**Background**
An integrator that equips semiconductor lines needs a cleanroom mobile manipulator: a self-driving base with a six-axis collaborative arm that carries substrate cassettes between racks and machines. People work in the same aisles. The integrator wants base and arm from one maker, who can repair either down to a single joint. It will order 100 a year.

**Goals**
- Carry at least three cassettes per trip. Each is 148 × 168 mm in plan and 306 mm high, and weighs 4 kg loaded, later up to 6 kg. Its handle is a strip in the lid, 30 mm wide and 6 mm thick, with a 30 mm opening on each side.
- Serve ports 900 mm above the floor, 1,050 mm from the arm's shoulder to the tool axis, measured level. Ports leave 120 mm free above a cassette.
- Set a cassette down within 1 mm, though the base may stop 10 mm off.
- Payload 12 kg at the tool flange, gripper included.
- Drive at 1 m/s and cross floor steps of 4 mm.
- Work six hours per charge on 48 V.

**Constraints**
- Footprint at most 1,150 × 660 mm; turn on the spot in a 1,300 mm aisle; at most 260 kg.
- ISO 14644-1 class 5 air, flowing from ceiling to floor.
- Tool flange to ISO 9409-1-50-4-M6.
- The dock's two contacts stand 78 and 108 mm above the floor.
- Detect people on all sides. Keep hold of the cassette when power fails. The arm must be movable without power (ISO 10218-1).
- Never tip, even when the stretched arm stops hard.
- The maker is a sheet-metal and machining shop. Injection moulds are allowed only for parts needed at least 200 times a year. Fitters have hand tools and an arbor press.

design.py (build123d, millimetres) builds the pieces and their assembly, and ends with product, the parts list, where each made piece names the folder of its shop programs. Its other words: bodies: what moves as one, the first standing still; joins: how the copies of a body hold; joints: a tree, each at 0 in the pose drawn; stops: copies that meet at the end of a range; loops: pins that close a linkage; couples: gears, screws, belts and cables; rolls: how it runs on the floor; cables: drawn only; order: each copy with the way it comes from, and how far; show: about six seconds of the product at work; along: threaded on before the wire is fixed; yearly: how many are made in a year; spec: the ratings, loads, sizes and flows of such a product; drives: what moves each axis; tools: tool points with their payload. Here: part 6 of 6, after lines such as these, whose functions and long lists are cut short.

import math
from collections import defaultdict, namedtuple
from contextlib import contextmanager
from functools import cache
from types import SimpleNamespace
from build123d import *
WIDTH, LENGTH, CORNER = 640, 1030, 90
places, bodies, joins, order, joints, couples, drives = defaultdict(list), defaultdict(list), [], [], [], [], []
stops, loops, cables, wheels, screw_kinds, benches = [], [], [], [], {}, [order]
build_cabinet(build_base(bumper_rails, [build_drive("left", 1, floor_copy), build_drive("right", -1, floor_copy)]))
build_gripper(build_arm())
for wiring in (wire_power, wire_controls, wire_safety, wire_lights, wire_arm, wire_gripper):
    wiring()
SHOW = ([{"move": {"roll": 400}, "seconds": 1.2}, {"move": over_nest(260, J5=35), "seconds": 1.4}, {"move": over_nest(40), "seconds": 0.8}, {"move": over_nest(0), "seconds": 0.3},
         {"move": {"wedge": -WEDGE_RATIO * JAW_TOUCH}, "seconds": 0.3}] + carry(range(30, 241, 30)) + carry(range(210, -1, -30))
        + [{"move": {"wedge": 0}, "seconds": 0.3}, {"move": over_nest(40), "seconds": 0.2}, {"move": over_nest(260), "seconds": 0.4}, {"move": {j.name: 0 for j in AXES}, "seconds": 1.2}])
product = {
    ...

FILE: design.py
    # Rails: 48 V from the battery through the 80 A main fuse and two contactors in series, held in by the safety controller, then through fuses of 30 A to the
    #   arm controller (31 A peak) and of 20 A to each wheel drive (30 A peak). The precharge unit fills their capacitors before the second contactor closes. A third
    #   contactor joins the charging bars to the battery (30 A, fuse 40 A). 24 V, 12 A from the converter (fuse 10 A) stays on in
    #   every stop, and feeds the arm controller's logic, computers, sensors, lights and fan, which draw 6.5 A. Nothing carries mains.
    # Charging: the battery's management tells the navigation computer its charge by CAN, and that asks the safety controller by Ethernet for the third contactor.
    #   It closes only while the dock switch, a two-channel input, reads the dock's tag and the wheels stand; everywhere else the bars are dead.
    # Energy: arm 300 W, 24 V rail 175 W with its losses, and driving 50 W take 3150 Wh in 6 hours; nine tenths of the battery are 3220 Wh.
    # Wheel motors, with brake and encoder: their wheel drive, one hybrid cable each. The drives take orders by CAN, and safe stop and torque off from the safety controller.
    # Arm: one cable from the arm controller to the foot, then three leads from board to board through the centre tubes: plus and minus of 1.5 mm2 on XT30 plugs (15 A,
    #   30 A peak), and a signal cable with CAN, ground and the encoders' battery. The controller's breaker lets 15 A pass, and 30 A for a second; its chopper holds
    #   the bus under 60 V when the arm brakes. Each joint's board drives its motor (three leads through the motor can; 20 A rated and 30 A peak at J1 and J2, 14 and
    #   20 at J3, 5 and 7 in the wrist, all rms), switches its 48 V brake, and reads the encoder's head by a flat cable. At J1 to J3 the bridge's heat goes through gap pads and
    #   heat bars into the motor can, and a thermistor beside it derates the current. The last tube leads to the tool interface, which ends the CAN bus and makes 24 V
    #   for keys and socket.
    # Scanners: one lead each to the safety controller, which feeds them and orders a protective stop. Arm and wheels brake by their drives and stand under power, and
    #   work resumes by itself. A second lead each takes the scans by Ethernet to the navigation computer, which finds its place by them.
    # Stop buttons and bumper: the drives brake, and within half a second the safety controller drops both contactors and the safety relay; all brakes then close,
    #   the gripper's too, which keeps its hold on the cassette.
    # The power button starts the converter, which the navigation computer then holds on. The key switch resets the safety controller; in its third position it keeps the
    #   contactors open and feeds the wheel brakes from the battery (fuse 3 A), so that the robot can be pushed.
    # Without any power the arm is freed joint by joint: draw the plug out of the trim, support the link and press the brake's lever, which springs back when let go.
    # Through the conduit: 24 V from the safety relay, with the vision computer's orders, for the gripper's actuator and its two sensors; and from the vision computer
    #   24 V and Gigabit Ethernet for the code reader, and power over Ethernet for the wrist camera, on an M12 plug.
    # Vision computer: also screen, lamp and nest sensors. Light bars: navigation computer. Fan: converter.
    # Inside the arm the wires lie loose, so that they can twist; plugs are drawn on the boards only
    # The conduit is locked in the deck's gland, in its four holders and in the gripper's elbow, so that it slides nowhere. Its bows give the slack: 790 long round the
    #   shoulder and 620 over the wrist. While it is fitted, the controller's soft limits keep J1 from -260 to +70 and J6 from -180 to +180
    "cables": cables,
    "order": order,
    "show": SHOW,
    "spec": {"grams": 233000, "volts": 48, "run_hours": 6, "size": [LENGTH + 16, WIDTH + 16, None]},
}
